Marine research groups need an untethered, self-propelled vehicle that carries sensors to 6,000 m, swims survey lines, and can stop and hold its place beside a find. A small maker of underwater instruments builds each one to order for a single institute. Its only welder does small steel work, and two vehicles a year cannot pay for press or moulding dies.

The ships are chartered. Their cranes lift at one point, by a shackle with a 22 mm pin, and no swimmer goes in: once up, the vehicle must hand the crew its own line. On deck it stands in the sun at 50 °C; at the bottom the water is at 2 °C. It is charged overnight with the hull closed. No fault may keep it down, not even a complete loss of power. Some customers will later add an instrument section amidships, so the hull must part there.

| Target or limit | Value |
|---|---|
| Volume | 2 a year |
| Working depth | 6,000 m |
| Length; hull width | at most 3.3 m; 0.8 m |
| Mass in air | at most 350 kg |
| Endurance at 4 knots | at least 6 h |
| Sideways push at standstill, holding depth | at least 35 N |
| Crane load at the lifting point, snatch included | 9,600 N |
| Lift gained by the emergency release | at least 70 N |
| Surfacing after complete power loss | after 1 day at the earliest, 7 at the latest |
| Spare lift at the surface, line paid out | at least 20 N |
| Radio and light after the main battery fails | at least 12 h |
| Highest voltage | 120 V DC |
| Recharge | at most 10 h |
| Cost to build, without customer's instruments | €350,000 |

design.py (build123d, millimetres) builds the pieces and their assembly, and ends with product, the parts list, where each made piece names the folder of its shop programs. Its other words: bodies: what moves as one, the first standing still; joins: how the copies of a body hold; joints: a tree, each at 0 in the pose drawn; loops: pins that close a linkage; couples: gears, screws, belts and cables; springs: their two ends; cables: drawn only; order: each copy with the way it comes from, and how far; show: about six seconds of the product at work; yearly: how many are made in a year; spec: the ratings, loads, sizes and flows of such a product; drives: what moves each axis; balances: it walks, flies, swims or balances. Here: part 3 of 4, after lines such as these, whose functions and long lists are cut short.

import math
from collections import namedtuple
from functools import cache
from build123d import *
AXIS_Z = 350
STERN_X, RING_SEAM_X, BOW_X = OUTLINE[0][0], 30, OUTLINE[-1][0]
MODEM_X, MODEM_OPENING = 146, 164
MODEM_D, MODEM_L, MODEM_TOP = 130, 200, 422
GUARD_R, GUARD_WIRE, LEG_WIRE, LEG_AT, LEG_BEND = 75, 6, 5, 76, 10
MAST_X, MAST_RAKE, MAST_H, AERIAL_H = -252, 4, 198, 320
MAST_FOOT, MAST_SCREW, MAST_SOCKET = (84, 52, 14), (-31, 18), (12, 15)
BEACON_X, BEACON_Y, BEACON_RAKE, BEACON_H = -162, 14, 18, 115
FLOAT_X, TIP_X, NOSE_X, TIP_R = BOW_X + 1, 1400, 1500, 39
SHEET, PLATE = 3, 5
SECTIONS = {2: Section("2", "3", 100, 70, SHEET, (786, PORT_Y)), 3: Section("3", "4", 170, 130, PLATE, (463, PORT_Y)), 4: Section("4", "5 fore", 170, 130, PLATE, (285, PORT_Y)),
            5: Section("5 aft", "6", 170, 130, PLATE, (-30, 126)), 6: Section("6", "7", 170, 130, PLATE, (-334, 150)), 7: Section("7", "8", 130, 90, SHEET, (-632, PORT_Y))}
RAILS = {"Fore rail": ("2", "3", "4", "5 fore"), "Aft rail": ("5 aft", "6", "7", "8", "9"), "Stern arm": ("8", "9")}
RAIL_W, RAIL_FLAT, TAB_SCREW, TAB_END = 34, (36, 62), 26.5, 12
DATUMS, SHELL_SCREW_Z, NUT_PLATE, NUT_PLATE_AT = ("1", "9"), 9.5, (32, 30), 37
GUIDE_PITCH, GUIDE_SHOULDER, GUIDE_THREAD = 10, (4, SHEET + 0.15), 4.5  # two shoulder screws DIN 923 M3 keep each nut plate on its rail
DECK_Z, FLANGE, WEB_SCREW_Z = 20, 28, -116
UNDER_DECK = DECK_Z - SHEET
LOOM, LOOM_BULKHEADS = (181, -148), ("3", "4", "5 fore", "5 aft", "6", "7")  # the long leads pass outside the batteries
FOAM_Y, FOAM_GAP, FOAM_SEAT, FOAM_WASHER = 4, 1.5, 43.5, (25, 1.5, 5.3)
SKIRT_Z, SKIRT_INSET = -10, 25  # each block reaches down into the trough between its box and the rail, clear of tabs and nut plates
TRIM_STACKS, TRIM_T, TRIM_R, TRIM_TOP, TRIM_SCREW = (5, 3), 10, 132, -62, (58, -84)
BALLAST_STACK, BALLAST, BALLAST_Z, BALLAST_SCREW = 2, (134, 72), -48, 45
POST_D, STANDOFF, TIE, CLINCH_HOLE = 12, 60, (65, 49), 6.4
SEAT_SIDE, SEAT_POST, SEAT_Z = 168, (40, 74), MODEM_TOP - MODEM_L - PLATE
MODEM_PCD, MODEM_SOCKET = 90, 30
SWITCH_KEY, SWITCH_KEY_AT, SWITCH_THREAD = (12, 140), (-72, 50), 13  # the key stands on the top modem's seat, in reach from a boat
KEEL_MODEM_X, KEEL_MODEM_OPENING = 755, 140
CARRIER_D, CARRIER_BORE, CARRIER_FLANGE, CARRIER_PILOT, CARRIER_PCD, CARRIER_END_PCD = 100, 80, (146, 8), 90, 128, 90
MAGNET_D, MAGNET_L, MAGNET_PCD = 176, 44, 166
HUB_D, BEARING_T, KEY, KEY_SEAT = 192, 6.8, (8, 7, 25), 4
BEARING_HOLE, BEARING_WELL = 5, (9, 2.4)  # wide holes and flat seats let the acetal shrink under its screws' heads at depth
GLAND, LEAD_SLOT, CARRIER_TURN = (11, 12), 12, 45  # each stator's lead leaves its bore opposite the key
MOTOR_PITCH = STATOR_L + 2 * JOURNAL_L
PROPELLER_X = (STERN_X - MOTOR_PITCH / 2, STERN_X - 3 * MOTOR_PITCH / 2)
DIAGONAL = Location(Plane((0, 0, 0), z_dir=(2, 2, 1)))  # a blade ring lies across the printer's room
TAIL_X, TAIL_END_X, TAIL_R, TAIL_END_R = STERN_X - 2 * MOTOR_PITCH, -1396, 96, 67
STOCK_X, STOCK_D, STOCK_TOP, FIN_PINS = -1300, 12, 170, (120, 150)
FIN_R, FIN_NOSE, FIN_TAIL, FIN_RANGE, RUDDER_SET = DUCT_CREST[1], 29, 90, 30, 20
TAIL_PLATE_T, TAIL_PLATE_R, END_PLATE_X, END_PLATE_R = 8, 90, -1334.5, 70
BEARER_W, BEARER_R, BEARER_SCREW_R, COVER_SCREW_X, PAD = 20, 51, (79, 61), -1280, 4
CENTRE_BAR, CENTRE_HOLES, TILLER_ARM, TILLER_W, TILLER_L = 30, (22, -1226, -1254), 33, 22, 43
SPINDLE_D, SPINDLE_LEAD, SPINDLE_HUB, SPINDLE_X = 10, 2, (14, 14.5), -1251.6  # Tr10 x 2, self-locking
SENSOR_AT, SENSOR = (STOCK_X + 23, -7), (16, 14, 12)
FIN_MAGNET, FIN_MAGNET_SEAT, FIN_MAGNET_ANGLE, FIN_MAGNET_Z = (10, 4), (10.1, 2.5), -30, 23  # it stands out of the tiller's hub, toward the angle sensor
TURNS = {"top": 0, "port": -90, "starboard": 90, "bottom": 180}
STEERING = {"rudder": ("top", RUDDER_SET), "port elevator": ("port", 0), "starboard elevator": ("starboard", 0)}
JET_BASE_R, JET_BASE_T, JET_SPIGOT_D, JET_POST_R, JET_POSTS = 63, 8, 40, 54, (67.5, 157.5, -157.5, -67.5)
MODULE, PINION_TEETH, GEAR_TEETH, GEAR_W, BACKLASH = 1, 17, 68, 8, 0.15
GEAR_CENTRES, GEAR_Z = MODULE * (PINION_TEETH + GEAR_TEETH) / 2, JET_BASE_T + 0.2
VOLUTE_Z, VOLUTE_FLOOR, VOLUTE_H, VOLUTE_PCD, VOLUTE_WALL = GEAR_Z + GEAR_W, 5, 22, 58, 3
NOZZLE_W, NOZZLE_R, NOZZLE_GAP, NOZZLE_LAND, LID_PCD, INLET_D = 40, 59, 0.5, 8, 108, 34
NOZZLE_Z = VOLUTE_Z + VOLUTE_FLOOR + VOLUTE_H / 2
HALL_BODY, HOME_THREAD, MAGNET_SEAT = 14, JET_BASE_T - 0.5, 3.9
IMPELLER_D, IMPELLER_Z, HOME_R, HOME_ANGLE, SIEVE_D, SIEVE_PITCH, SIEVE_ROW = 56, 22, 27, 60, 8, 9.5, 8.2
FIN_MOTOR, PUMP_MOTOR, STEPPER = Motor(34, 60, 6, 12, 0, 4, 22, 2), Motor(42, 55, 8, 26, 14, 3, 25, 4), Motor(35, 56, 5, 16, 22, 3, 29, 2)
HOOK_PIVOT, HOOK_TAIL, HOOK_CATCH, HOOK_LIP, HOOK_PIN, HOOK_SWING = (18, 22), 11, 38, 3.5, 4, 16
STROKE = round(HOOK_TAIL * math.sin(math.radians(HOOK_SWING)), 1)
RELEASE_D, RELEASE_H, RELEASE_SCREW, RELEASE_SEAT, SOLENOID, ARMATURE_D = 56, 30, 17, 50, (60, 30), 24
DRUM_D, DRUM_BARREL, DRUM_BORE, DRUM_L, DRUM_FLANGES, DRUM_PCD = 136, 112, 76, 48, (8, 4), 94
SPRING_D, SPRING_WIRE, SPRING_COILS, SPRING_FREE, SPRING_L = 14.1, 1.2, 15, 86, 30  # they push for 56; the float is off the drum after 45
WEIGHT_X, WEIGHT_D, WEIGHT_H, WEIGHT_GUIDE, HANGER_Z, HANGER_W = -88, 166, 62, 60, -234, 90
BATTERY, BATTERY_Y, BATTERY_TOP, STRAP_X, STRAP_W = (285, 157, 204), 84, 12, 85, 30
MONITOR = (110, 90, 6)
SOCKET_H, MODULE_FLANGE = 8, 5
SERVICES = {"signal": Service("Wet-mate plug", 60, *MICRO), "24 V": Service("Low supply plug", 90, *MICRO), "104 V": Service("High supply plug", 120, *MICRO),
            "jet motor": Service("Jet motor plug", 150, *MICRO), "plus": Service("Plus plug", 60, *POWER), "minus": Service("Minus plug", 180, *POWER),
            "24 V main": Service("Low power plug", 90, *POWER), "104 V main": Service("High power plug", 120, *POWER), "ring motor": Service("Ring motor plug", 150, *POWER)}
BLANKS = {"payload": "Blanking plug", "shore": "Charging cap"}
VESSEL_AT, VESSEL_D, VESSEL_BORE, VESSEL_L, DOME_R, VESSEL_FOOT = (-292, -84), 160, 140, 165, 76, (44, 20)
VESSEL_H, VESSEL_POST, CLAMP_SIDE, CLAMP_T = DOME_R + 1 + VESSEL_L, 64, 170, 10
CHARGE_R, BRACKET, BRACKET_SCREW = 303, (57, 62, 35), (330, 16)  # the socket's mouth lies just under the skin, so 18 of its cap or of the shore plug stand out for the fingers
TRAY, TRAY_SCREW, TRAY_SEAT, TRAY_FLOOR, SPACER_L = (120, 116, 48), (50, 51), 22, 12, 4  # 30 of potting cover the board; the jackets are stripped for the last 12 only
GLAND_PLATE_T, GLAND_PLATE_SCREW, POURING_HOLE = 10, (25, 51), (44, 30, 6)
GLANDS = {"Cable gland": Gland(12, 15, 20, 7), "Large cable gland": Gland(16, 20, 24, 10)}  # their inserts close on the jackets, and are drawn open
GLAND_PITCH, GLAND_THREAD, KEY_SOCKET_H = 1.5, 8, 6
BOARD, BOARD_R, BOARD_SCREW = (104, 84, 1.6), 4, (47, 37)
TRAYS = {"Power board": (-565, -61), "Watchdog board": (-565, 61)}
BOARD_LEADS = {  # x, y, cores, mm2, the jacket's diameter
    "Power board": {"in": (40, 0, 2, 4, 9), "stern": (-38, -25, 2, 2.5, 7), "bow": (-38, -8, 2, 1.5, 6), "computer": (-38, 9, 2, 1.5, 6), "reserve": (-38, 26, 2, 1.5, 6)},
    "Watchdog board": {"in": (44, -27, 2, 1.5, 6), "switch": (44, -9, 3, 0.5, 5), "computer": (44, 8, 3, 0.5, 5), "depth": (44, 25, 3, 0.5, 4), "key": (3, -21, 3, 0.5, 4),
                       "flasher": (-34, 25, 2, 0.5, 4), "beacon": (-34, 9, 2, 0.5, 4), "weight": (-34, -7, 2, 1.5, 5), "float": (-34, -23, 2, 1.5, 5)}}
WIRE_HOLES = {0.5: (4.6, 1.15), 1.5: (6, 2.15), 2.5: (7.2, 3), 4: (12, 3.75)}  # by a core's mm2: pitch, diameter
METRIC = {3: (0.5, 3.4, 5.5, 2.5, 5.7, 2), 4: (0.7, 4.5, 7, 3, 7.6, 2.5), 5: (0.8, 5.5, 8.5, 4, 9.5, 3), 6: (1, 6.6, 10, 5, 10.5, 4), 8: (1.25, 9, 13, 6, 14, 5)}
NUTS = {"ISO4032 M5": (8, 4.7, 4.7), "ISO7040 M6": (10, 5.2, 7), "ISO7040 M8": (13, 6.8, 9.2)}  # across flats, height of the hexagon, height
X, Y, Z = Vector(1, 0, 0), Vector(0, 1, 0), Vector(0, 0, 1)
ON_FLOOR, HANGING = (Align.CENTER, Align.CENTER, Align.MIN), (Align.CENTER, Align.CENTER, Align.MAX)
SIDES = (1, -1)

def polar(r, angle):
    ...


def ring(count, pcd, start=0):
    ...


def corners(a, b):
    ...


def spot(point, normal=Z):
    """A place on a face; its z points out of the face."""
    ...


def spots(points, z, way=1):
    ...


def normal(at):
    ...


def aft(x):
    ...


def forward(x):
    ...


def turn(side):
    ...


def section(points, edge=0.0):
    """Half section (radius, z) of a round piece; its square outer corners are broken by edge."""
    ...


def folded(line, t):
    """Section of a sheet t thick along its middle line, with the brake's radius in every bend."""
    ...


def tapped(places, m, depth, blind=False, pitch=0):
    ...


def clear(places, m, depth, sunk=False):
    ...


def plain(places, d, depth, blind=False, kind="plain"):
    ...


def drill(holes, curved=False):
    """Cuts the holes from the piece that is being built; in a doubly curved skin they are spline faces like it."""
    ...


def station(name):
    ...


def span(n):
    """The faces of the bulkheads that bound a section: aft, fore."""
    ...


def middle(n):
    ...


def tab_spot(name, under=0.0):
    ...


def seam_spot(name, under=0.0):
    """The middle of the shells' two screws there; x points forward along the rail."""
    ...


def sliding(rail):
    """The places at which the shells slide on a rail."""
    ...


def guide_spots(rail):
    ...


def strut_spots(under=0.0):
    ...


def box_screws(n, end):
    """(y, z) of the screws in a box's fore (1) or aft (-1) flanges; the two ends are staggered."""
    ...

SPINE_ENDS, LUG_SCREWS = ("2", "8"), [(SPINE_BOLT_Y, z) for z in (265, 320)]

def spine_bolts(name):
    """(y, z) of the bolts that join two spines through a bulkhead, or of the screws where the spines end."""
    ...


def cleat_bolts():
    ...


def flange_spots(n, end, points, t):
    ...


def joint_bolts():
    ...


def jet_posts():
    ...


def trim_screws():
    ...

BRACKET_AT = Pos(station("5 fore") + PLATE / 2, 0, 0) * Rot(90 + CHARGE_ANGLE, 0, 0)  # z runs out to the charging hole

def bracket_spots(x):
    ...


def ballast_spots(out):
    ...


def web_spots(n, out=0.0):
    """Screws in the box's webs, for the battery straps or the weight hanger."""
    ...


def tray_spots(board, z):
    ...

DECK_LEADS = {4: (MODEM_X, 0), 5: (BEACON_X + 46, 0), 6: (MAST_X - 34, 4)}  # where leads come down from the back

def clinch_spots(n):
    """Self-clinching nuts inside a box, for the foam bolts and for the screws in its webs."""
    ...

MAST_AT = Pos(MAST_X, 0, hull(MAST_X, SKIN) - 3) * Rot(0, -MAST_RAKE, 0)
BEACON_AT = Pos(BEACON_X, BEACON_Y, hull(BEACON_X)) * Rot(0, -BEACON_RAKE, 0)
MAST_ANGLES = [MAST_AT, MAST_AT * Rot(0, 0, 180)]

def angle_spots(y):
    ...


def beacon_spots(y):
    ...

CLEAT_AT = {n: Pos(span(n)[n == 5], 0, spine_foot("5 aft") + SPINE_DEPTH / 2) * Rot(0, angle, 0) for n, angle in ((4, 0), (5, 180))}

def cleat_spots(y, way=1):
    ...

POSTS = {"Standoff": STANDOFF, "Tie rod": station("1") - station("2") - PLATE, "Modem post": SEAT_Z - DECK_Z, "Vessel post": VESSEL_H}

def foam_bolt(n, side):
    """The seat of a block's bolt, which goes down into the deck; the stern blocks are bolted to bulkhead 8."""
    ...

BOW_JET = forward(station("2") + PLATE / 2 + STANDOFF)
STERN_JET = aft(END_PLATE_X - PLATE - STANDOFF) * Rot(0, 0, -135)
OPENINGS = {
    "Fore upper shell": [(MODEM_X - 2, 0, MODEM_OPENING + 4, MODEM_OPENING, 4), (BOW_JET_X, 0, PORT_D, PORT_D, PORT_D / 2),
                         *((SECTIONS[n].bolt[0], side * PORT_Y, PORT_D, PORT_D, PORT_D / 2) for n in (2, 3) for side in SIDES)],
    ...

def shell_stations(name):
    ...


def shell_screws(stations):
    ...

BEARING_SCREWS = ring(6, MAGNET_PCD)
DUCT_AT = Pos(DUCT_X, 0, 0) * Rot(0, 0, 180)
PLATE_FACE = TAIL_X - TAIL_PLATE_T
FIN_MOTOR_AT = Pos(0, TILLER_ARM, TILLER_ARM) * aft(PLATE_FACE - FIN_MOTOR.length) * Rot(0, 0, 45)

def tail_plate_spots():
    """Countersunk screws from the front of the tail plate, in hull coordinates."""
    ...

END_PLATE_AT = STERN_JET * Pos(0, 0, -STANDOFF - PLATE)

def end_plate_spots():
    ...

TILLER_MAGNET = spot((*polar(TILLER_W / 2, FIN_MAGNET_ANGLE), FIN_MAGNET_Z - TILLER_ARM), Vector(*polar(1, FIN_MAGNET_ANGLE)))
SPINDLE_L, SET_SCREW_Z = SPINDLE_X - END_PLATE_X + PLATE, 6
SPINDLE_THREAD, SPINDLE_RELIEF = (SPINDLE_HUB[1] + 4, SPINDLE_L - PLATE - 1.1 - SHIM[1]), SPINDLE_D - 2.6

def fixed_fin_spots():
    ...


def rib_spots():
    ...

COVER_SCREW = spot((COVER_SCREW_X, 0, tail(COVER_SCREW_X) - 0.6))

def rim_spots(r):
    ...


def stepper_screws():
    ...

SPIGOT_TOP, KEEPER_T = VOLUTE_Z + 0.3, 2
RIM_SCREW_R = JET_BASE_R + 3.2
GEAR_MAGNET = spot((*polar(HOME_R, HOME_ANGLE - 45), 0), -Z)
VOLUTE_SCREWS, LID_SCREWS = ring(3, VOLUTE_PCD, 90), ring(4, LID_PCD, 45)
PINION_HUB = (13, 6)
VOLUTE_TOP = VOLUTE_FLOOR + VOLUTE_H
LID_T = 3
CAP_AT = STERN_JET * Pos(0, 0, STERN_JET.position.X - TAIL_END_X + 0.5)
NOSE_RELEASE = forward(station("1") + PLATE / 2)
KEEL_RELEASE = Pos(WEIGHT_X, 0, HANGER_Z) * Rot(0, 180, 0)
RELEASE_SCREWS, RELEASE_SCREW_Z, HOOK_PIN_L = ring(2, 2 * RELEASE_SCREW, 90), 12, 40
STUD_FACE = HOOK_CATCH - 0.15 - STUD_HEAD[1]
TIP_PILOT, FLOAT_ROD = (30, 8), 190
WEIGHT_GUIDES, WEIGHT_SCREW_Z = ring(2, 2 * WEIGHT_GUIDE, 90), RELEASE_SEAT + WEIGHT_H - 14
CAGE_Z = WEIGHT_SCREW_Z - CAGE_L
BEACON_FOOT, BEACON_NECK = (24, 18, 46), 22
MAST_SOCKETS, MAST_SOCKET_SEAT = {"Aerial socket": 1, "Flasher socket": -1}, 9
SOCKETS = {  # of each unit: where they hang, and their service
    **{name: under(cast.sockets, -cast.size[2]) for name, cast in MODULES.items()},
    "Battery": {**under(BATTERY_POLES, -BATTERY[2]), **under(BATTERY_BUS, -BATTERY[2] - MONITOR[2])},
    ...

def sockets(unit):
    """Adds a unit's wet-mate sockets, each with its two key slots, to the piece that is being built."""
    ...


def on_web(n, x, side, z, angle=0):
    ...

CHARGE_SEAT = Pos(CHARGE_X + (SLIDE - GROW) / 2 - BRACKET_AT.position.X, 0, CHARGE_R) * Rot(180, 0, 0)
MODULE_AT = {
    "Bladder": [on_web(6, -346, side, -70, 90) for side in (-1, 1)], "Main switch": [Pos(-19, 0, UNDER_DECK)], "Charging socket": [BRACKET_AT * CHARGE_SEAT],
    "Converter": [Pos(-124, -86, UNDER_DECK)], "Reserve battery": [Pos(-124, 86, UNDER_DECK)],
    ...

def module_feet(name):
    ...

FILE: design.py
def bracket_holes():
    return clear(bracket_spots(SHEET), 5, SHEET) + tapped([CHARGE_SEAT * at * Pos(0, 0, -MODULE_FLANGE) for at in module_feet("Charging socket")], 3, SHEET)


@cache
def make_charging_bracket():
    """It holds the charging socket behind its hole in the skin, so that no shell comes off between dives."""
    (length, width, height), z = BRACKET, CHARGE_R - SHEET / 2
    with BuildPart() as bracket:
        extrude(Plane.XZ * folded([(SHEET / 2, CHARGE_R + height), (SHEET / 2, z), (length, z)], SHEET), width / 2, both=True)
        with BuildSketch(Plane.XY.offset(CHARGE_R)):  # for the socket's lead
            with Locations((length, 0)):
                SlotCenterToCenter(2 * (length - CHARGE_SEAT.position.X), 10)
        extrude(amount=-SHEET, mode=Mode.SUBTRACT)
        drill(bracket_holes())
    return bracket.part


BATTERY_BOTTOM = BATTERY_TOP - BATTERY[2]
BATTERY_AT = [Pos(middle(n), side * BATTERY_Y, BATTERY_TOP) for n in (3, 4) for side in SIDES]


def battery_holes():
    return tapped(spots([(side * STRAP_X, 0) for side in SIDES], -BATTERY[2], -1), 6, 11)


@cache
def make_battery():
    """Seven lithium-polymer cells cast in silicone in a vented case, with the monitor and balancer cast on."""
    with BuildPart() as battery:
        Box(*BATTERY, align=HANGING)
        fillet(battery.edges(), 6)
        with Locations((0, 0, -BATTERY[2])):
            Box(*MONITOR, align=HANGING)
        sockets("Battery")
        drill(battery_holes())
    return battery.part


def strap_holes():
    legs = [spot((0, side * (SECTIONS[3].half + SHEET), WEB_SCREW_Z), Y * side) for side in SIDES]
    return clear(legs, 5, SHEET) + clear(spots([(0, side * BATTERY_Y) for side in SIDES], BATTERY_BOTTOM - SHEET, -1), 6, SHEET)


@cache
def make_battery_strap():
    y, z, top = SECTIONS[3].half + SHEET / 2, BATTERY_BOTTOM - SHEET / 2, WEB_SCREW_Z + 14
    with BuildPart() as strap:
        extrude(Plane.YZ * folded([(-y, top), (-y, z), (y, z), (y, top)], SHEET), STRAP_W / 2, both=True)
        drill(strap_holes())
    return strap.part


VESSEL_NIPPLE = Pos(0, 0, -VESSEL_H) * Rot(0, -120, 0) * Pos(0, 0, DOME_R + SOCKET_H)


@cache
def make_vessel():
    """A barrel with two domes. Its foot is centred in the deck, and the clamp ring bears on its lower shoulder."""
    foot, pilot = VESSEL_FOOT
    with BuildPart() as vessel:
        with BuildSketch(Plane.XZ):
            Rectangle(foot, 8, align=(Align.CENTER, Align.MAX))
            Rectangle(pilot, 2 * SHEET - 1)
            with Locations((0, VESSEL_L / 2 - VESSEL_H)):
                SlotCenterToCenter(VESSEL_L, 2 * DOME_R, 90)
                Rectangle(VESSEL_D, VESSEL_L)
                SlotCenterToCenter(VESSEL_L, VESSEL_BORE, 90, mode=Mode.SUBTRACT)
            split(bisect_by=Plane.YZ)
        revolve(axis=Axis.Z)
        with Locations(VESSEL_NIPPLE):
            Cylinder(5, SOCKET_H + 2, align=HANGING)
            Cylinder(1.5, SOCKET_H + 8, align=HANGING, mode=Mode.SUBTRACT)
    return vessel.part


def clamp_holes():
    return clear(spots(corners(VESSEL_POST, VESSEL_POST), 0, -1), 5, CLAMP_T)


@cache
def make_clamp_ring():
    with BuildPart() as clamp:
        with BuildSketch():
            RectangleRounded(CLAMP_SIDE, CLAMP_SIDE, 40)
            Circle(DOME_R + 0.25, mode=Mode.SUBTRACT)
        extrude(amount=CLAMP_T)
        drill(clamp_holes())
    return clamp.part


TRAY_POCKET, TRAY_WELL = (BOARD[0] + 4, BOARD[1] + 4, 5.5), 7
BOARD_Z = TRAY_FLOOR + SPACER_L


def tray_holes():
    """No hole leads from the pocket to the outside."""
    return (clear(spots(corners(*TRAY_SCREW), 0, -1), 3, TRAY_SEAT) + tapped(spots(corners(*BOARD_SCREW), TRAY_FLOOR), 3, 7, True)
            + tapped(spots(corners(*GLAND_PLATE_SCREW), TRAY[2]), 3, 8, True))


@cache
def make_potting_tray():
    """Of ABS, to which the potting bonds as it does to the leads' polyurethane jackets."""
    with BuildPart() as tray:
        Box(*TRAY, align=ON_FLOOR)
        with BuildSketch(Plane.XY.offset(TRAY_FLOOR)):
            RectangleRounded(*TRAY_POCKET)
        extrude(amount=TRAY[2], mode=Mode.SUBTRACT)
        with Locations(*spots(corners(*TRAY_SCREW), TRAY_SEAT)):
            Cylinder(TRAY_WELL / 2, TRAY[2], align=ON_FLOOR, mode=Mode.SUBTRACT)
        drill(tray_holes())
    return tray.part


def entries(board):
    """Where each lead passes a board's gland plate, and what holds it there."""
    holder = lambda lead, d: "Key socket" if lead == "key" else next(name for name, gland in GLANDS.items() if d <= gland.bore)
    return [(spot((x, y, GLAND_PLATE_T)), holder(lead, d)) for lead, (x, y, _, _, d) in BOARD_LEADS[board].items()]


def gland_plate_holes(board):
    holes = clear(spots(corners(*GLAND_PLATE_SCREW), GLAND_PLATE_T), 3, GLAND_PLATE_T) + plain(spots(corners(*TRAY_SCREW), GLAND_PLATE_T), TRAY_WELL, GLAND_PLATE_T)
    return holes + [hole for at, holder in entries(board) for hole in tapped([at], GLANDS.get(holder, GLANDS["Cable gland"]).thread, GLAND_PLATE_T, pitch=GLAND_PITCH)]


@cache
def make_gland_plate(board):
    """The tray's lid: its glands take the pull of the leads, and the potting is poured through its window."""
    with BuildPart() as plate:
        with BuildSketch():
            RectangleRounded(*TRAY[:2], 2)
            with Locations((0, POURING_HOLE[1] / 2 - 3)):
                RectangleRounded(*POURING_HOLE, mode=Mode.SUBTRACT)
        extrude(amount=GLAND_PLATE_T)
        drill(gland_plate_holes(board))
    return plate.part


@cache
def make_gland(name):
    thread, flats, height, bore = GLANDS[name]
    with BuildPart() as gland:
        revolve(section([(0, -GLAND_THREAD), (thread / 2, -GLAND_THREAD), (thread / 2, height - 10), (flats / 2 - 0.3, height - 9), (flats / 2 - 0.3, height - 3), (bore / 2 + 1, height), (0, height)]), Axis.Z)
        for z, length in ((0, 4), (height - 12, 7)):
            with BuildSketch(Plane.XY.offset(z)):
                RegularPolygon(flats / 2, 6, major_radius=False)
            extrude(amount=length)
        Hole(bore / 2)
    return gland.part


@cache
def make_key_socket():
    thread, flats, *_ = GLANDS["Cable gland"]
    with BuildPart() as socket:
        Cylinder(thread / 2, GLAND_THREAD, align=ON_FLOOR)
        with BuildSketch():
            RegularPolygon(flats / 2, 6, major_radius=False)
        extrude(amount=-KEY_SOCKET_H)
        sockets("Key socket")
    return socket.part


@cache
def make_potting(board):
    """Poured on the bench under vacuum, to the tray's brim, once board and leads are tested and primed."""
    screw_spots, top = corners(*BOARD_SCREW), BOARD_Z + BOARD[2]
    with BuildPart() as potting:
        with BuildSketch(Plane.XY.offset(TRAY_FLOOR)):
            RectangleRounded(*TRAY_POCKET)
        extrude(amount=TRAY[2] - TRAY_FLOOR)
        with BuildSketch(Plane.XY.offset(BOARD_Z)):
            RectangleRounded(*BOARD[:2], BOARD_R)
        extrude(amount=BOARD[2], mode=Mode.SUBTRACT)
        with Locations(*spots(screw_spots, TRAY_FLOOR)):  # spacers and screws
            Cylinder(3, top + 1.7 - TRAY_FLOOR, align=ON_FLOOR, mode=Mode.SUBTRACT)
        for x, y, _, _, d in BOARD_LEADS[board].values():
            with Locations((x, y, top)):
                Cylinder(d / 2, TRAY[2], align=ON_FLOOR, mode=Mode.SUBTRACT)
    return potting.part


@cache
def make_board(name):
    with BuildPart() as board:
        with BuildSketch():
            RectangleRounded(*BOARD[:2], BOARD_R)
            with Locations(*corners(*BOARD_SCREW)):
                Circle(1.6, mode=Mode.SUBTRACT)
            for x, y, cores, section, _ in BOARD_LEADS[name].values():
                pitch, d = WIRE_HOLES[section]
                with Locations((x, y)), GridLocations(0, pitch, 1, cores):
                    Circle(d / 2, mode=Mode.SUBTRACT)
        extrude(amount=BOARD[2])
    return board.part


def modem_holes():
    return tapped(spots(ring(4, MODEM_PCD, 45), 0, -1), 5, 13)


@cache
def make_modem():
    r = MODEM_D / 2
    with BuildPart() as modem:
        with BuildSketch(Plane.XZ):
            with BuildLine():
                crown = TangentArc((0, MODEM_L), (r - 3, MODEM_L - 6), tangent=(1, 0))
                Polyline(crown @ 1, (r, MODEM_L - 9), (r, 84), (r - 2, 82), (r, 80), (r, 1), (r - 1, 0), (0, 0), crown @ 0)
            make_face()
        revolve(axis=Axis.Z)
        sockets("Acoustic modem")
        drill(modem_holes())
    return modem.part


def seat_holes():
    return clear(spots(corners(*SEAT_POST) + corners(LEG_AT, LEG_AT) + ring(4, MODEM_PCD, 45), PLATE), 5, PLATE) + tapped(spots([SWITCH_KEY_AT], PLATE), 6, PLATE)


@cache
def make_modem_seat():
    with BuildPart() as seat:
        with BuildSketch():
            RectangleRounded(SEAT_SIDE, SEAT_SIDE, 8)
            with Locations((0, MODEM_SOCKET), (0, -MODEM_SOCKET)):
                Circle(12, mode=Mode.SUBTRACT)
        extrude(amount=PLATE)
        drill(seat_holes())
    return seat.part


KEY_THREAD, KEY_MAGNET_Z = SWITCH_THREAD - PLATE + 1, 14


def switch_key_holes():
    end, (d, length) = [spot((0, 0, 0), -Z)], SWITCH_KEY
    return tapped(end, 6, KEY_THREAD, True) + plain(end, MAGNET_SEAT, KEY_MAGNET_Z + 2.5, True) + plain([spot((d / 2, 0, length - 8), X)], 5, d)


@cache
def make_switch_key():
    """It screws on to the switch sensor and brings its magnet to both channels. Taken away on its lanyard, it leaves the vehicle dead and the releases disarmed."""
    d, length = SWITCH_KEY
    with BuildPart() as key:
        revolve(section([(0, 0), (d / 2, 0), (d / 2, length), (0, length)], 0.8), Axis.Z)
        drill(switch_key_holes())
    return key.part


GUARD_Z = MODEM_TOP - 6
LEG_H, LEG_REACH, LEG_THREAD = GUARD_Z - SEAT_Z + 8, round(LEG_AT * math.sqrt(2) - GUARD_R - GUARD_WIRE / 2, 2), 22


@cache
def make_guard_ring():
    with BuildPart() as hoop:
        Torus(GUARD_R, GUARD_WIRE / 2)
    return hoop.part


@cache
def make_guard_leg():
    with BuildPart() as leg:
        with BuildLine(Plane.XZ) as path:
            FilletPolyline((0, 0), (0, LEG_H), (LEG_REACH, LEG_H), radius=LEG_BEND)
        with BuildSketch():
            Circle(LEG_WIRE / 2)
        sweep(path=path.line)
    return leg.part


def mast_screws():
    return [(side * MAST_SCREW[0], side * MAST_SCREW[1]) for side in SIDES]


def mast_angle_holes():
    return clear(angle_spots(PLATE / 2 + SHEET), 5, SHEET) + plain(spots([MAST_SCREW], 0), CLINCH_HOLE, SHEET)


@cache
def make_mast_angle():
    """One lies aft to port, the other forward to starboard; the mast's plugs hang beside them."""
    y, depth = (PLATE + SHEET) / 2, 34
    with BuildPart() as angle:
        extrude(Plane.YZ * folded([(y, -depth), (y, -SHEET / 2), (MAST_FOOT[1] / 2, -SHEET / 2)], SHEET), 8 - MAST_SCREW[0], dir=-X)
        drill(mast_angle_holes())
    return angle.part


FLASHER = (24, 44, 5)  # the aerial's lead passes its bore
RECEIVER_L, RECEIVER_WAY = 90, (4, 3)  # it lies under the flasher, whose lead passes it so far off the axis, in a hole of that size
AERIAL_PLUG, MAST_COUNTERBORE, MAST_WAY = 18, 3, 12
FLASHER_Z = MAST_H - AERIAL_PLUG - FLASHER[1]
RECEIVER_Z = FLASHER_Z - RECEIVER_L


def mast_socket_at(name):
    return Pos(*(MAST_SOCKETS[name] * u for u in MAST_SOCKET))


@cache
def make_mast():
    with BuildPart() as mast:
        with BuildSketch():
            RectangleRounded(*MAST_FOOT[:2], 9)
        extrude(amount=MAST_FOOT[2])
        with BuildSketch(Plane.XZ):
            with BuildLine():
                skin = Spline((21.5, MAST_FOOT[2]), (18.5, 50), (19, 110), (23, 150), (24, 175), (19, MAST_H))
                Polyline(skin @ 1, (0, MAST_H), (0, MAST_FOOT[2]), skin @ 0)
            make_face()
        revolve(axis=Axis.Z)
        with Locations((0, 0, RECEIVER_Z)):
            Cylinder(FLASHER[0] / 2 + 0.2, MAST_H, align=ON_FLOOR, mode=Mode.SUBTRACT)
        Cylinder(MAST_WAY / 2, RECEIVER_Z, align=ON_FLOOR, mode=Mode.SUBTRACT)
        with BuildSketch():  # seats for the two sockets, and a groove for their leads; all is filled with resin
            with Locations(*map(mast_socket_at, MAST_SOCKETS)):
                Circle(7.1)
            SlotCenterPoint((0, 0), MAST_SOCKET, 5)
        extrude(amount=MAST_SOCKET_SEAT, mode=Mode.SUBTRACT)
        with Locations(*spots(mast_screws(), MAST_FOOT[2])):
            CounterBoreHole(METRIC[5][1] / 2, 5, MAST_COUNTERBORE)
    return mast.part


@cache
def make_mast_socket(name):
    with BuildPart() as socket:
        Cylinder(7, MAST_SOCKET_SEAT, align=ON_FLOOR)
        sockets(name)
    return socket.part


@cache
def make_receiver():
    with BuildPart() as receiver:
        revolve(section([(0, 0), (FLASHER[0] / 2, 0), (FLASHER[0] / 2, RECEIVER_L), (0, RECEIVER_L)], 0.5), Axis.Z)
        with Locations(mast_socket_at("Flasher socket").position.normalized() * RECEIVER_WAY[0]):
            Hole(RECEIVER_WAY[1] / 2)
    return receiver.part


@cache
def make_aerial():
    with BuildPart() as aerial:
        revolve(section([(0, -AERIAL_PLUG), (FLASHER[0] / 2 + 0.1, -AERIAL_PLUG), (FLASHER[0] / 2 + 0.1, 0), (15, 0), (10, 45), (9, AERIAL_H), (0, AERIAL_H)], 1), Axis.Z)
    return aerial.part

@cache
def make_beacon():
    """The short aerial of the radio beacon, which reaches through a slot in the skin."""
    with BuildPart() as beacon:
        with Locations((0, PLATE / 2 - BEACON_Y, -BEACON_NECK)):
            Box(*BEACON_FOOT, align=(Align.CENTER, Align.MIN, Align.MAX))
        revolve(section([(0, -BEACON_NECK - 1), (5, -BEACON_NECK - 1), (5, BEACON_H), (0, BEACON_H)], 0.9), Axis.Z)
        sockets("Beacon aerial")
        drill(clear(beacon_spots(PLATE / 2 + BEACON_FOOT[1]), 5, BEACON_FOOT[1]))
    return beacon.part


# ================================================================ standard parts
def screw_size(standard):
    kind, size = standard.split(" M")
    return kind, *map(int, size.split("x"))


@cache
def make_screw(standard):
    kind, m, length = screw_size(standard)
    _, _, cap, cap_key, button, small_key = METRIC[m]
    shank = [(0, -length), (0.39 * m, -length), (m / 2, 0.11 * m - length)]
    head, top, key = {
        "ISO4762": ([(m / 2, 0), (cap / 2, 0), (cap / 2, 0.9 * m), (cap / 2 - 0.1 * m, m)], m, cap_key),
        "ISO7380": ([(m / 2, 0), (button / 2, 0), (button / 2, 0.08 * m), (0.43 * button, 0.27 * m), (0.32 * button, 0.46 * m), (0.22 * button, 0.55 * m)], 0.55 * m, small_key),
        "ISO10642": ([(m / 2, -0.62 * m), (1.12 * m, 0)], 0, small_key),
        "ISO4026": ([(m / 2, 0)], 0, m / 2),
        "ROD": ([(m / 2, 0)], 0, 0)}[kind]
    with BuildPart() as screw:
        revolve(section([*shank, *head, (0, top)]), Axis.Z)
        if key:
            with BuildSketch(Plane.XY.offset(top)):
                RegularPolygon(key / 2, 6, major_radius=False)
            extrude(amount=-0.45 * m, mode=Mode.SUBTRACT)
    return screw.part


@cache
def make_shoulder_screw():
    r, top = GUIDE_SHOULDER[0] / 2, GUIDE_SHOULDER[1]
    with BuildPart() as screw:
        revolve(section([(0, -GUIDE_THREAD), (1.5, -GUIDE_THREAD), (1.5, 0), (r, 0), (r, top), (3.5, top), (3.5, top + 1.8), (0, top + 1.8)]), Axis.Z)
        with Locations((0, 0, top + 1.8)):
            Box(7, 0.8, 1.8, mode=Mode.SUBTRACT)
    return screw.part


@cache
def make_tapping_screw():
    with BuildPart() as screw:
        revolve(section([(0, -9.5), (0.3, -9.5), (1.45, -7.2), (1.45, 0), (2.75, 0), (2.75, 1.4), (1.8, 2.4), (0, 2.4)]), Axis.Z)
    return screw.part


@cache
def make_nut(standard):
    (flats, hexagon, height), m = NUTS[standard], int(standard[-1])
    with BuildPart() as nut:
        with BuildSketch():
            RegularPolygon(flats / 2, 6, major_radius=False)
        extrude(amount=hexagon)
        Cylinder(0.47 * flats, height, align=ON_FLOOR)
        Hole(m / 2)
    return nut.part


@cache
def make_clinch_nut():
    with BuildPart() as nut:
        revolve(section([(2.5, -0.9), (CLINCH_HOLE / 2, -0.9), (CLINCH_HOLE / 2, 0), (4.35, 0), (4.35, 2), (2.5, 2)]), Axis.Z)
    return nut.part


@cache
def make_round(d, length, bore=0):
    """A pin, magnet, washer, spacer or ring, standing on z = 0."""
    with BuildPart() as piece:
        revolve(section([(bore / 2, 0), (d / 2, 0), (d / 2, length), (bore / 2, length)], 0.2), Axis.Z)
    return piece.part


# ================================================================ assembly, step by step
PLACES, BODIES, JOINS, JOINTS, LOOPS, COUPLES, DRIVES, SPRINGS, FLOWS = {}, {}, [], [], [], [], [], [], []
HULL = Pos(0, 0, AXIS_Z)
SCREW_NAMES = {"ISO4762": "Cap screw", "ISO7380": "Button screw", "ISO10642": "Countersunk screw", "ISO4026": "Set screw"}
SCREWS = {}


def world(point):
    return [round(v, 3) for v in Vector(point) + Z * AXIS_Z]


def heading(vector):
    return [round(v, 5) for v in Vector(vector).normalized()]


def put(piece, places, way=None, travel=40, body=None, **more):
    """One step of the assembly: copies of a piece come to their places from the given way."""
    places = places if isinstance(places, list) else [places]
    known = PLACES.setdefault(piece, [])
    names = [f"{piece}-{len(known) + k + 1}" for k in range(len(places))]
    known += [HULL * at for at in places]
    if body:
        BODIES.setdefault(body, []).extend(names)
    return {"put": names, **({"from": heading(way), "travel": travel} if way else {}), **more}


def last(piece, back=0):
    return f"{piece}-{len(PLACES[piece]) - back}"


def together(*steps):
    return {**steps[0], "put": [name for step in steps for name in step["put"]]}


def screws(standard, places, body=None, reach=0):
    """Steps that drive screws along their own axes; those that point the same way go in together."""
    kind, m, length = screw_size(standard)
    SCREWS[piece := f"{SCREW_NAMES[kind]} M{m}x{length}"] = standard
    ways = {}
    for at in places:
        ways.setdefault(tuple(heading(normal(at))), []).append(at)
    return [put(piece, some, way, length + 2 + reach, body) for way, some in ways.items()]


def aside(name, steps, way, travel):
    return [{"group": name, "steps": steps}, {"put": ["@" + name], "from": heading(way), "travel": travel}]


def joined(step, others, how):
    JOINS.extend([name, other, how] for name in step["put"] for other in others)
    return step


def joint(name, kind, at, way=None, **more):
    JOINTS.append({"name": name, "type": kind, "on": "frame", "moves": name, "at": world(at.position), "axis": heading(way or normal(at)), **more})


def drive(name, by, rated, peak, speed):
    DRIVES.append({"joint": name, "by": by, "rated": rated, "peak": peak, "speed": speed, "brake": False})


def on(at, places):
    return [at * place for place in places]


def clinch(sheet, places):
    return [joined(put("Clinch nut", at, normal(at), 6), [sheet], "press") for at in places]


def through_bolts(m, length, points, fore, back):
    """Bolts from the front of a stack that lies between two stations, and lock nuts behind it."""
    return [*screws(f"ISO7380 M{m}x{length}", [spot((fore, y, z), X) for y, z in points]), put(f"Lock nut M{m}", [spot((back, y, z), -X) for y, z in points], -X, 12)]


def loom_bushes(name, way):
    places = [spot((station(name) + way * PLATE / 2, side * LOOM[0], LOOM[1]), X * way) for side in SIDES]
    return [joined(put("Loom bush", places, X * way, 12), [f"Bulkhead {name}-1"], "glue")] if name in LOOM_BULKHEADS else []


def fit_spines():
    steps = [put("Lifting spine" if n == 5 else f"Spine {n}", Pos(), Z, AXIS_Z) for n in SECTIONS]
    steps.append(put("Spine cleat", list(CLEAT_AT.values()), -Y))
    for n, length in zip(SECTIONS, (20, 25, 30, 25, 20)):
        bolts = spine_bolts(SECTIONS[n].aft) + cleat_bolts() * (n == 4)
        steps += through_bolts(6, length, bolts, span(n)[0] + SECTIONS[n].spine, span(n + 1)[1] - SECTIONS[n + 1].spine)
    for at in CLEAT_AT.values():
        steps += [*screws("ISO7380 M6x20", on(at, cleat_spots(PLATE / 2))), put("Lock nut M6", on(at, cleat_spots(-1.5 * PLATE, -1)), -Y, 12)]
    ends = flange_spots(2, 1, spine_bolts("2"), SHEET) + flange_spots(7, -1, spine_bolts("8"), SHEET)
    return steps + screws("ISO7380 M5x8", ends) + screws("ISO7380 M5x10", flange_spots(5, 1, LUG_SCREWS, PLATE))


def fit_frame():
    """Boxes and bulkheads from the payload joint outward, the spines from above, then the rails with the duct's struts."""
    bulkhead = lambda name, way=None: put(f"Bulkhead {name}", Pos(station(name), 0, 0), way, 60)
    steps = [bulkhead("5 fore"), *loom_bushes("5 fore", 1), bulkhead("5 aft", -X), *loom_bushes("5 aft", -1), *through_bolts(8, 20, joint_bolts(), RING_SEAM_X + PLATE, RING_SEAM_X - PLATE)]
    for n, end in ((4, 1), (3, 1), (2, 1), (5, -1), (6, -1), (7, -1)):
        fasten, far = lambda e: screws("ISO7380 M5x8", flange_spots(n, e, box_screws(n, e), SHEET)), SECTIONS[n][end < 0]
        steps += [*aside(f"box {n}", [put(f"Box {n}", Pos()), *clinch(f"Box {n}-1", clinch_spots(n))], X * end, 40), *fasten(-end)]
        steps += aside("bow bulkhead", [bulkhead("2"), *fit_standoffs(BOW_JET), *fit_tie_rods()], X, 60) if n == 2 else [bulkhead(far, X * end), *loom_bushes(far, end)]
        steps += fasten(end)
    steps += [joined(put("Loom bush", Pos(x, y, DECK_Z), Z, 10), [f"Box {n}-1"], "glue") for n, (x, y) in DECK_LEADS.items()]
    steps += [*fit_spines(), bulkhead("9", -X)]
    for rail, angles in (("Fore rail", (0, 180)), ("Aft rail", (0, 180)), ("Stern arm", (90, 270))):
        for at in (Rot(angle, 0, 0) for angle in angles):
            out, strip = Plane(at).y_dir, [put(rail, at)]
            strip += [put("Nut plate", plate, -normal(plate), 8) for plate in (at * seam_spot(name, PLATE) for name in sliding(rail))]
            strip += [put("Shoulder screw", guide, normal(guide), 12) for guide in on(at, guide_spots(rail))]
            if "9" in RAILS[rail]:
                strip += [put("Duct strut", at * Rot(-90, 0, 0), out), *screws("ISO7380 M5x16", [at * p * Rot(180, 0, 0) for p in strut_spots(PLATE)])]
            steps += [*aside(last(rail).lower(), strip, out, 60), *screws("ISO10642 M5x10", [at * tab_spot(name) for name in RAILS[rail]])]
    return steps


def keyed(x):
    """On the carrier: x points to the keys, and the leads' slot lies between the tail plate's screws."""
    return aft(x) * Rot(0, 0, CARRIER_TURN)


def fit_main_drive():
    carrier = keyed(STERN_X)
    steps = [put("Motor carrier", carrier, -X), *screws("ISO4762 M6x12", on(carrier, spots(ring(8, CARRIER_PCD, 22.5), -CARRIER_FLANGE[1] - PLATE, -1)))]
    for x, name, piece, hand in zip(PROPELLER_X, ("front propeller", "rear propeller"), ("Front blade ring", "Rear blade ring"), SIDES):
        at = aft(x)
        rotor = [together(put("Ring motor magnets", at, body=name), put("Ring motor stator", keyed(x))), put(piece, at * DIAGONAL.inverse(), -X, 60, name)]
        for face in (at * Pos(0, 0, MAGNET_L / 2), at * Rot(180, 0, 0) * Pos(0, 0, MAGNET_L / 2)):
            rotor += [put("Rotor bearing", face, normal(face), 20, name), *screws("ISO7380 M4x12", on(face, spots(BEARING_SCREWS, BEARING_T - BEARING_WELL[1])), name)]
        steps += [put("Journal", at * Pos(0, 0, -MOTOR_PITCH / 2), -X, 140), put("Key", keyed(x) * Pos(CARRIER_D / 2 - KEY_SEAT, 0, 0), Plane(carrier).x_dir, 15),
                  *aside(name, rotor, -X, 140), put("Journal", at * Rot(180, 0, 0) * Pos(0, 0, -MOTOR_PITCH / 2), -X, 90)]
        joint(name, "hinge", at, X * hand)
        drive(name, [last("Ring motor stator"), last("Ring motor magnets")], 12, 25, 3600)
    return steps


def stock_at(name):
    side, angle = STEERING[name]
    return turn(side) * Pos(STOCK_X, 0, 0) * Rot(0, 0, angle)


def fit_steering():
    screw_spots, bar, rear = tail_plate_spots(), [put("Centre bar", Pos())], []
    frame = [put("Tail plate", aft(TAIL_X))]
    for side in TURNS:
        bearer = [put("Bearer", turn(side)), joined(put("Stock bush", turn(side) * spot((STOCK_X, 0, BEARER_R), -Z), -normal(turn(side)), 20), [last("Bearer")], "press")]
        frame += aside(f"{side} bearer", bearer, -X, 20)
        bar.append(joined(put("Centre bush", turn(side) * Pos(STOCK_X, 0, CENTRE_BAR / 2), normal(turn(side)), 10), ["Centre bar-1"], "press"))
    for name, (side, angle) in STEERING.items():
        sensor, motor, stock = turn(side) * Pos(*SENSOR_AT, CENTRE_BAR / 2), turn(side) * FIN_MOTOR_AT, stock_at(name)
        nut, tiller = turn(side) * Pos(STOCK_X - TILLER_ARM * math.tan(math.radians(angle)), TILLER_ARM, TILLER_ARM), stock * Pos(0, 0, TILLER_ARM)
        spindle, turning, running = motor * Pos(0, 0, PLATE_FACE - FIN_MOTOR.length - SPINDLE_X), f"{name} spindle", f"{name} nut"
        bar += [put("Fin angle sensor", sensor, normal(sensor)), *screws("ISO4762 M4x20", [sensor * Pos(0, 0, SENSOR[2])])]
        frame += [together(put("Fin motor", motor, -X), put("Fin motor rotor", motor, body=turning)), put("Thrust washer", motor, -X, 15)]
        gear = [put("Spindle", spindle, body=turning), put("Spindle nut", nut, -X, 80, running), put("Tiller", tiller, -Plane(tiller).y_dir, 30, name),
                joined(put("Fin magnet", tiller * TILLER_MAGNET * Pos(0, 0, -FIN_MAGNET_SEAT[1]), normal(tiller * TILLER_MAGNET), 6, name), [last("Tiller")], "glue")]
        shaft = "Rudder stock" if name == "rudder" else "Elevator stock"
        rear += [*aside(f"{name} gear", gear, -X, 110), *screws("ISO4026 M4x4", [spindle * spot((FIN_MOTOR.shaft / 2 + 3.5, 0, SET_SCREW_Z), X)], turning),
                 put("Shim", spindle * Pos(0, 0, SPINDLE_THREAD[1]), -X, 10, turning), put(shaft, stock, normal(stock), 2 * STOCK_TOP, name),
                 joined(put("Spring pin", tiller * spot((-10, 0, 0), X), -Plane(tiller).x_dir, 24, name), [last(shaft), last("Tiller")], "press")]
        joint(name, "hinge", stock, range=[-FIN_RANGE - angle, FIN_RANGE - angle])
        joint(running, "slide", nut, X)
        joint(turning, "hinge", spindle, X)
        LOOPS.append({"between": [name, running], "type": "slot", "at": world(nut.position), "axis": heading(normal(stock)), "along": heading(Plane(tiller).y_dir)})
        COUPLES.append({"follows": turning, "drive": running, "ratio": -360 / SPINDLE_LEAD, "between": [last("Spindle"), last("Spindle nut")]})
        drive(name, [last("Fin motor"), last("Fin motor rotor")], 15, 20, 15)  # 1 N m pushes the nut with 480 N
    frame += [*aside("centre bar", bar, -X, 170), *screws("ISO10642 M5x20", screw_spots["bearers"]), *screws("ISO10642 M5x25", screw_spots["bar"]), *screws("ISO10642 M4x16", screw_spots["motors"])]
    plate = [put("End plate", END_PLATE_AT), joined(put("Spindle bush", [turn(side) * spot((END_PLATE_X, TILLER_ARM, TILLER_ARM), X) for side, _ in STEERING.values()], X, 10), ["End plate-1"], "press"),
             *fit_standoffs(STERN_JET)]
    return [*aside("tail frame", frame, -X, 30), *screws("ISO4762 M5x16", on(aft(TAIL_X), spots(ring(4, CARRIER_END_PCD), TAIL_PLATE_T))), *rear,
            *aside("end plate", plate, -X, 30), *screws("ISO10642 M5x16", end_plate_spots())]


def fit_standoffs(jet):
    return [put("Standoff", on(jet, spots(jet_posts(), -STANDOFF)), normal(jet), 20), *screws("ISO10642 M5x16", on(jet, spots(jet_posts(), -STANDOFF - PLATE, -1)))]


def fit_jet(end, jet, angle):
    """A pump on the axis, whose volute a stepper turns; angle is where the nozzle points."""
    out, swivel, pinion, impeller = normal(jet), f"{end} jet", f"{end} pinion", f"{end} impeller"
    turned, stepper = jet * Rot(0, 0, angle), jet * Pos(GEAR_CENTRES, 0, 0)
    shaft, gear, volute = stepper * Rot(0, 0, -angle * GEAR_TEETH / PINION_TEETH), turned * Pos(0, 0, GEAR_Z), turned * Pos(0, 0, VOLUTE_Z)
    small = [together(put("Swivel stepper", stepper), put("Swivel stepper rotor", shaft, body=pinion)), put("Pinion", shaft * Pos(0, 0, GEAR_Z), out, 20, pinion),
             *screws("ISO4026 M3x4", [shaft * spot((STEPPER.shaft / 2 + 3.5, 0, GEAR_Z - PINION_HUB[1] / 2), X)], pinion)]
    large = [put("Swivel gear", gear, body=swivel), joined(put("Magnet", gear * GEAR_MAGNET * Pos(0, 0, -2.5), -out, 6, swivel), [last("Swivel gear")], "press")]  # the base shuts it in
    base = [put("Jet base", jet), put("Home sensor", jet * Pos(*polar(HOME_R, HOME_ANGLE)), -out, 12), *aside(f"{end} stepper", small, -out, 25),
            *screws("ISO10642 M3x12", on(jet, spots(stepper_screws(), JET_BASE_T))), *aside(f"{end} gear", large, out, 20),
            together(put("Pump motor", jet, -out), put("Pump motor rotor", jet, body=impeller)), put("Gear keeper", jet * Pos(0, 0, SPIGOT_TOP), out, 20),
            *screws("ISO7380 M3x25", on(jet, spots(ring(4, PUMP_MOTOR.pcd, 45), SPIGOT_TOP + KEEPER_T)))]
    steps = [*aside(f"{end} jet", base, out, 70), *screws("ISO10642 M5x20", on(jet, spots(jet_posts(), JET_BASE_T))),
             put("Volute", volute, out, 20, swivel), *screws("ISO10642 M3x12", on(volute, spots(VOLUTE_SCREWS, VOLUTE_FLOOR)), swivel),
             put("Impeller", jet * Pos(0, 0, IMPELLER_Z), out, 35, impeller), *screws("ISO7380 M3x8", [jet * Pos(0, 0, PUMP_MOTOR.reach + 3)], impeller),
             put("Volute lid", volute * Pos(0, 0, VOLUTE_TOP), out, 10, swivel), put("Tapping screw", on(volute, spots(LID_SCREWS, VOLUTE_TOP + LID_T)), out, 12, swivel),
             put("Jet guide", jet, out, 60) if end == "bow" else put("Tail cap", CAP_AT, out, 60), *screws("ISO10642 M3x10", on(jet, rim_spots(RIM_SCREW_R)))]
    joint(swivel, "hinge", gear, range=[-180, 180])
    joint(pinion, "hinge", stepper)
    joint(impeller, "hinge", jet)
    COUPLES.append({"follows": pinion, "drive": swivel, "ratio": -GEAR_TEETH / PINION_TEETH, "between": [last("Pinion"), last("Swivel gear")]})
    drive(swivel, [last("Swivel stepper"), last("Swivel stepper rotor")], 2.7, 2.7, 90)  # 0.8 N m through 4 to 1, at 85%; the pump's torque and friction ask 1.5 at most
    drive(impeller, [last("Pump motor"), last("Pump motor rotor")], 0.85, 1.2, 27000)
    inlet, nozzle = volute * Pos(0, 0, VOLUTE_TOP + LID_T / 2), turned * Pos(NOZZLE_R - 3, 0, NOZZLE_Z)
    FLOWS.append({"of": "seawater", "bar": 0.3, "in": world(inlet.position), "out": world(nozzle.position)})
    return steps


def fit_release(name, load, at):
    """A solenoid behind the plate pushes its plunger out, and that spreads two hooks. The load is screwed to their stud later."""
    out, release = normal(at), f"{name} release"
    steps = [together(put("Release solenoid", at, -out), put("Release plunger", at, body=release)), put("Release body", at, out, 30),
             *screws("ISO4762 M4x25", on(at, spots(RELEASE_SCREWS, RELEASE_SCREW_Z))), put("Catch stud", at, out, 20, load)]
    joint(release, "slide", at, range=[0, STROKE])
    drive(release, [last("Release solenoid"), last("Release plunger")], 180, 180, 50)
    for k, side in enumerate((at, at * Rot(0, 0, 180)), 1):
        hook, body = side * Pos(HOOK_PIVOT[0], 0, HOOK_PIVOT[1]), f"{name} hook {k}"
        across, along = Plane(hook).x_dir, Plane(hook).y_dir
        steps += [put("Hook", hook, across, 30, body), joined(put("Hook pin", hook * spot((0, -HOOK_PIN_L / 2, 0), Y), along, 50), [last("Release body")], "press")]
        joint(body, "hinge", hook, along)
        LOOPS.append({"between": [release, body], "type": "slot", "at": world((hook * Pos(-HOOK_TAIL, 0, 0)).position), "axis": heading(along), "along": heading(across)})
    joint(load, "slide", at, range=[0, 120], comes_out=True, after={release: STROKE}, holds_by=[last("Hook"), last("Catch stud")])
    return steps


def tie_spots(name, side):
    return [spot((station(name) + side * PLATE / 2, y, z), X * side) for y, z in corners(*TIE)]


def fit_tie_rods():
    return [put("Tie rod", tie_spots("2", 1), X), *screws("ISO10642 M5x16", tie_spots("2", -1))]


def fit_trim():
    steps = []
    for angle, count in zip((0, 180), TRIM_STACKS):
        stack = [Rot(angle, 0, 0) * Location(Plane.YZ.offset(station("2") + PLATE / 2 + k * TRIM_T)) for k in range(count + 1)]
        steps += [*(put("Trim plate", at, -Plane(at).y_dir, 100) for at in stack[:-1]), *screws(f"ISO4762 M5x{count * TRIM_T + PLATE}", on(stack[-1], spots(trim_screws(), 0)))]
    return steps


def fit_ballast():
    steps = [put("Ballast plate", on_web(5, middle(5), side, BALLAST_Z) * Pos(0, 0, -TRIM_T * (k + 1)), Y * side, 60) for side in SIDES for k in range(BALLAST_STACK)]
    return steps + screws(f"ISO4762 M5x{BALLAST_STACK * TRIM_T + PLATE}", ballast_spots(BALLAST_STACK * TRIM_T))


def fit_bow():
    nose = [put("Bulkhead 1", Pos(station("1"), 0, 0)), *fit_release("float", "nose float", NOSE_RELEASE), put("Line drum", NOSE_RELEASE, X, 60),
            *screws("ISO7380 M5x16", on(NOSE_RELEASE, spots(ring(2, DRUM_PCD), -PLATE, -1))),
            joined(put("Recovery line", NOSE_RELEASE, in_place="wound"), ["Line drum-1"], "linked")]
    return [*fit_trim(), *fit_jet("bow", BOW_JET, 90), *aside("nose bulkhead", nose, X, 50), *screws("ISO10642 M5x16", tie_spots("1", 1)), *plugs("Release solenoid", 0)]


MODEM_AT = [Pos(MODEM_X, 0, SEAT_Z), Pos(KEEL_MODEM_X, 0, UNDER_DECK - STANDOFF) * Rot(180, 0, 0) * Rot(0, 0, 90)]
VESSEL, SWITCH_SENSOR = Pos(*VESSEL_AT, UNDER_DECK), MODEM_AT[0] * Pos(*SWITCH_KEY_AT)
TRAY_AT = {board: Pos(x, y, UNDER_DECK) * Rot(180, 0, 0) for board, (x, y) in TRAYS.items()}


def plug_at(unit, socket, k=0):
    return HULL.inverse() * PLACES[unit][k] * SOCKETS[unit][socket][0] * Pos(0, 0, -SOCKET_H)


def plugs(unit, k=0):
    steps = []
    for socket, (_, service) in SOCKETS[unit].items():
        at = plug_at(unit, socket, k)
        steps.append(joined(put(BLANKS.get(socket, SERVICES[service].plug), at, -normal(at), 10), [f"{unit}-{k + 1}"], "press"))
    return [together(*steps)] if steps else []


def fit_modems():
    steps = []
    for k, (at, post) in enumerate(zip(MODEM_AT, ("Modem post", "Standoff"))):
        up, length = normal(at), POSTS[post]
        seat = [put("Modem seat", at), put("Acoustic modem", at * Pos(0, 0, PLATE), up), *screws("ISO7380 M5x16", on(at, spots(ring(4, MODEM_PCD, 45), 0, -1))), *plugs("Acoustic modem", k)]
        if k == 0:  # the guard is TIG welded, and each leg is held between two nuts
            legs = [at * Rot(0, 0, angle) * Pos(-LEG_AT * math.sqrt(2), 0, -8) for angle in range(45, 360, 90)]
            guard = [put("Guard ring", Pos(MODEM_X, 0, GUARD_Z)), *(joined(put("Guard leg", leg, -Plane(leg).x_dir, 10), ["Guard ring-1"], "weld") for leg in legs),
                     put("Nut M5", on(at, spots(corners(LEG_AT, LEG_AT), PLATE)), -up, 25)]
            seat += [*aside("guard", guard, up, 30), put("Nut M5", on(at, spots(corners(LEG_AT, LEG_AT), 0, -1)), -up, 12), put("Switch sensor", SWITCH_SENSOR, -up, 16)]
        steps += [put(post, on(at, spots(corners(*SEAT_POST), -length)), up, 30), *screws("ISO7380 M5x16", on(at, spots(corners(*SEAT_POST), -length - SHEET, -1))),
                  *aside(f"modem {k + 1}", seat, up, 60), *screws("ISO7380 M5x16", on(at, spots(corners(*SEAT_POST), PLATE)))]
    return steps


def fit_tray(board):
    at, kind = TRAY_AT[board], board.split()[0]
    lid = at * Pos(0, 0, TRAY[2])
    tray = [put("Potting tray", at), put("Board spacer", on(at, spots(corners(*BOARD_SCREW), TRAY_FLOOR)), -Z, 40), put(board, at * Pos(0, 0, BOARD_Z), -Z, 40),
            *screws("ISO7380 M3x12", on(at, spots(corners(*BOARD_SCREW), BOARD_Z + BOARD[2])), reach=20), put(f"{kind} gland plate", lid, -Z, 20),
            *screws("ISO7380 M3x16", on(lid, spots(corners(*GLAND_PLATE_SCREW), GLAND_PLATE_T))),
            *(put(holder, lid * place * Rot(180 * (holder not in GLANDS), 0, 0), -Z, 30) for place, holder in entries(board)),
            joined(put(f"{kind} potting", at, in_place="poured"), [last("Potting tray")], "glue")]
    return [*aside(f"{board.lower()} in its tray", tray, -Z, 90), *screws("ISO7380 M3x25", tray_spots(board, UNDER_DECK - TRAY_SEAT), reach=36)]


def fit_equipment():
    steps, posts = [], corners(VESSEL_POST, VESSEL_POST)
    steps += [put("Charging bracket", BRACKET_AT, X, 20), *screws("ISO7380 M5x8", on(BRACKET_AT, bracket_spots(SHEET)))]
    paths = {"Stern driver": [[-10, 0, 0], [0, 0, -12], [0, -AXIS_Z, 0]], "Main switch": [[0, 0, -160], [-10, 0, 0], [0, 0, -220]]}
    for name, places in MODULE_AT.items():
        for k, at in enumerate(places):
            out = -normal(at)
            path = [out * 3, Z * -10, out * AXIS_Z] if abs(out.Y) > 0.99 else paths.get(name, [out * AXIS_Z])  # from a web, it passes under the rail
            steps += [put(name, at, path=[[round(v, 3) for v in move] for move in path]), *screws("ISO7380 M3x8", on(at, module_feet(name)), reach=110 * (name == "Bladder"))]
            steps += plugs(name, k) if name != "Charging socket" else []  # its cap goes on through the shell
    steps += [step for board in TRAYS for step in fit_tray(board)] + plugs("Key socket")
    steps += [put("Vessel post", on(VESSEL, spots(posts, -VESSEL_H)), -Z), *screws("ISO7380 M5x16", on(VESSEL, spots(posts, SHEET))),
              put("Buoyancy vessel", VESSEL, -Z, VESSEL_H + 10), put("Clamp ring", VESSEL * Pos(0, 0, -VESSEL_H - CLAMP_T), -Z, DOME_R + 4),
              *screws("ISO7380 M5x20", on(VESSEL, spots(posts, -VESSEL_H - CLAMP_T, -1)))]
    for k, n in enumerate((3, 4)):
        pair = BATTERY_AT[2 * k:2 * k + 2]
        tray = [put("Battery", pair), put("Battery strap", [Pos(middle(n) + side * STRAP_X, 0, 0) for side in SIDES], -Z, 110),
                *screws("ISO7380 M6x12", [at * hole.at * Pos(0, 0, SHEET) for at in pair for hole in battery_holes()])]
        steps += [*aside(f"batteries {n}", tray, -Z, 400), *screws("ISO7380 M5x8", web_spots(n, SHEET)), *plugs("Battery", 2 * k), *plugs("Battery", 2 * k + 1)]
    hanger = [put("Weight hanger", Pos(WEIGHT_X, 0, 0)), *fit_release("weight", "drop weight", KEEL_RELEASE), put("Standoff", on(KEEL_RELEASE, spots(WEIGHT_GUIDES, 0)), -Z),
              *screws("ISO7380 M5x16", on(KEEL_RELEASE, spots(WEIGHT_GUIDES, -PLATE, -1)))]
    steps += [*aside("weight release", hanger, -Z, 260), *screws("ISO7380 M5x10", web_spots(5, PLATE)), *plugs("Release solenoid", 1)]
    for k, at in enumerate(MAST_ANGLES, 1):
        angle = [put("Mast angle", at), *clinch(last("Mast angle"), on(at, spots([MAST_SCREW], -SHEET, -1)))]
        steps += [*aside(f"mast angle {k}", angle, normal(at), 40), *screws("ISO7380 M5x8", on(at, angle_spots(PLATE / 2 + SHEET)))]
    return steps + [put("Beacon aerial", BEACON_AT, Y), *screws("ISO7380 M5x25", on(BEACON_AT, beacon_spots(PLATE / 2 + BEACON_FOOT[1]))), *plugs("Beacon aerial")]


def foam_name(n, side):
    return f"Foam {n} {'port' if side > 0 else 'starboard'}"


def fit_foam(sections, reach):
    seats = [foam_bolt(n, side) for n in sections for side in SIDES]
    steps = [put(foam_name(n, side), Pos(), path=[[0, 0, RAIL_W / 2 - SKIRT_Z + 1 if n in SECTIONS else 0.5], [0, side * AXIS_Z, 0]]) for n in sections for side in SIDES]
    return [*steps, put("Foam washer", seats, normal(seats[0]), reach), *screws("ISO7380 M5x50", [at * Pos(0, 0, FOAM_WASHER[1]) for at in seats])]


def fit_shells():
    """They come off with the duct in place: an aft shell is lifted, then drawn forward out of its mouth."""
    steps = []
    for name in sorted(OPENINGS, key=lambda name: name.startswith("Fore")):
        up = 1 if "upper" in name else -1
        at = Rot(180 * (up < 0), 0, 0)
        steps.append(put(name, at, path=[[0, 0, 80 * up], [22, 0, 0], [0, 0, 440 * up]]) if name.startswith("Aft") else put(name, at, Z * up, 520))
        for place in shell_stations(name):
            steps += screws("ISO10642 M4x8" if place in DATUMS else "ISO10642 M4x12", on(at, shell_screws([place])))
    return steps + plugs("Charging socket")


def fit_fins():
    steps = []
    for at in map(turn, TURNS):
        front, rear = on(at, rib_spots())
        steps += [put("Fixed fin", at, normal(at), 150), *screws("ISO4762 M5x30", on(at, fixed_fin_spots())), *screws("ISO10642 M5x40", [front]), *screws("ISO10642 M5x25", [rear])]
    fins = [("rudder", stock_at("rudder") * Rot(180, 0, 0), "Rudder stock-1"), *((name, stock_at(name), stock) for name, stock in zip(STEERING, ("Rudder stock-1", "Elevator stock-1", "Elevator stock-2")))]
    for name, at, stock in fins:
        pins = [at * spot((0, -10, r), Y) for r in FIN_PINS]
        steps += [put("Fin", at, normal(at), 110, name), joined(put("Spring pin", pins, Plane(at).y_dir, 24, name), [stock, last("Fin")], "press")]
    return steps


def fit_tail_covers():
    return [step for at in (turn("top"), turn("bottom")) for step in (put("Tail cover", at, normal(at), 180), *screws("ISO10642 M4x12", [at * COVER_SCREW]))]

def fit_last():
    up = normal(MAST_AT)
    mast = [put("Mast", MAST_AT), joined(put("Receiver", MAST_AT * Pos(0, 0, RECEIVER_Z), up, 160), ["Mast-1"], "glue"), put("Flasher", MAST_AT * Pos(0, 0, FLASHER_Z), up, 70),
            joined(put("Aerial", MAST_AT * Pos(0, 0, MAST_H), up, 25), ["Mast-1"], "glue")]
    for name in MAST_SOCKETS:  # the two leads are drawn up out of the hull and plugged in before the mast is set down
        mast += [joined(put(name, MAST_AT * mast_socket_at(name), -up, 12), ["Mast-1"], "glue"), *plugs(name)]
    steps = [*aside("mast", mast, up, 50), *screws("ISO7380 M5x16", on(MAST_AT, spots(mast_screws(), MAST_FOOT[2] - MAST_COUNTERBORE)))]
    seat = SWITCH_SENSOR * Pos(0, 0, PLATE)
    key = [put("Switch key", seat), joined(put("Magnet", seat * Pos(0, 0, KEY_MAGNET_Z), -Z, 20), ["Switch key-1"], "press")]
    steps += [*aside("key", key, Z, 20), put("Drop weight", KEEL_RELEASE, -Z, 80, "drop weight"), put("Cathode cage", KEEL_RELEASE * Pos(0, 0, CAGE_Z), -Z, 60, "drop weight"),
              put("Corroding bolt", KEEL_RELEASE * Pos(0, 0, WEIGHT_SCREW_Z), -Z, 80, "drop weight")]
    seats = on(NOSE_RELEASE, spots(ring(2, DRUM_PCD, 90), RELEASE_SEAT - SPRING_L))
    steps.append(springs := joined(put("Eject spring", seats, X, 40), ["Line drum-1"], "press"))
    SPRINGS.extend({"copy": name, "from": ["frame", world(at.position)], "to": ["nose float", world(at.position + X * SPRING_L)]} for name, at in zip(springs["put"], seats))
    return [*steps, put("Float rod", NOSE_RELEASE * Pos(0, 0, STUD_FACE + 4 + FLOAT_ROD), X, 30, "nose float"),
            put("Nose float", NOSE_RELEASE, X, 230, "nose float"), put("Nose tip", forward(TIP_X), X, 40, "nose float")]


ORDER = [*fit_frame(), *fit_foam([8], 170), *fit_main_drive(), *fit_steering(), *fit_jet("stern", STERN_JET, 225), *fit_tail_covers(), *fit_bow(), *fit_modems(), *fit_equipment(), *fit_ballast(),
         *fit_foam(SECTIONS, 300), put("Duct", DUCT_AT, -X, 480), *fit_fins(), *fit_shells(), *fit_last()]
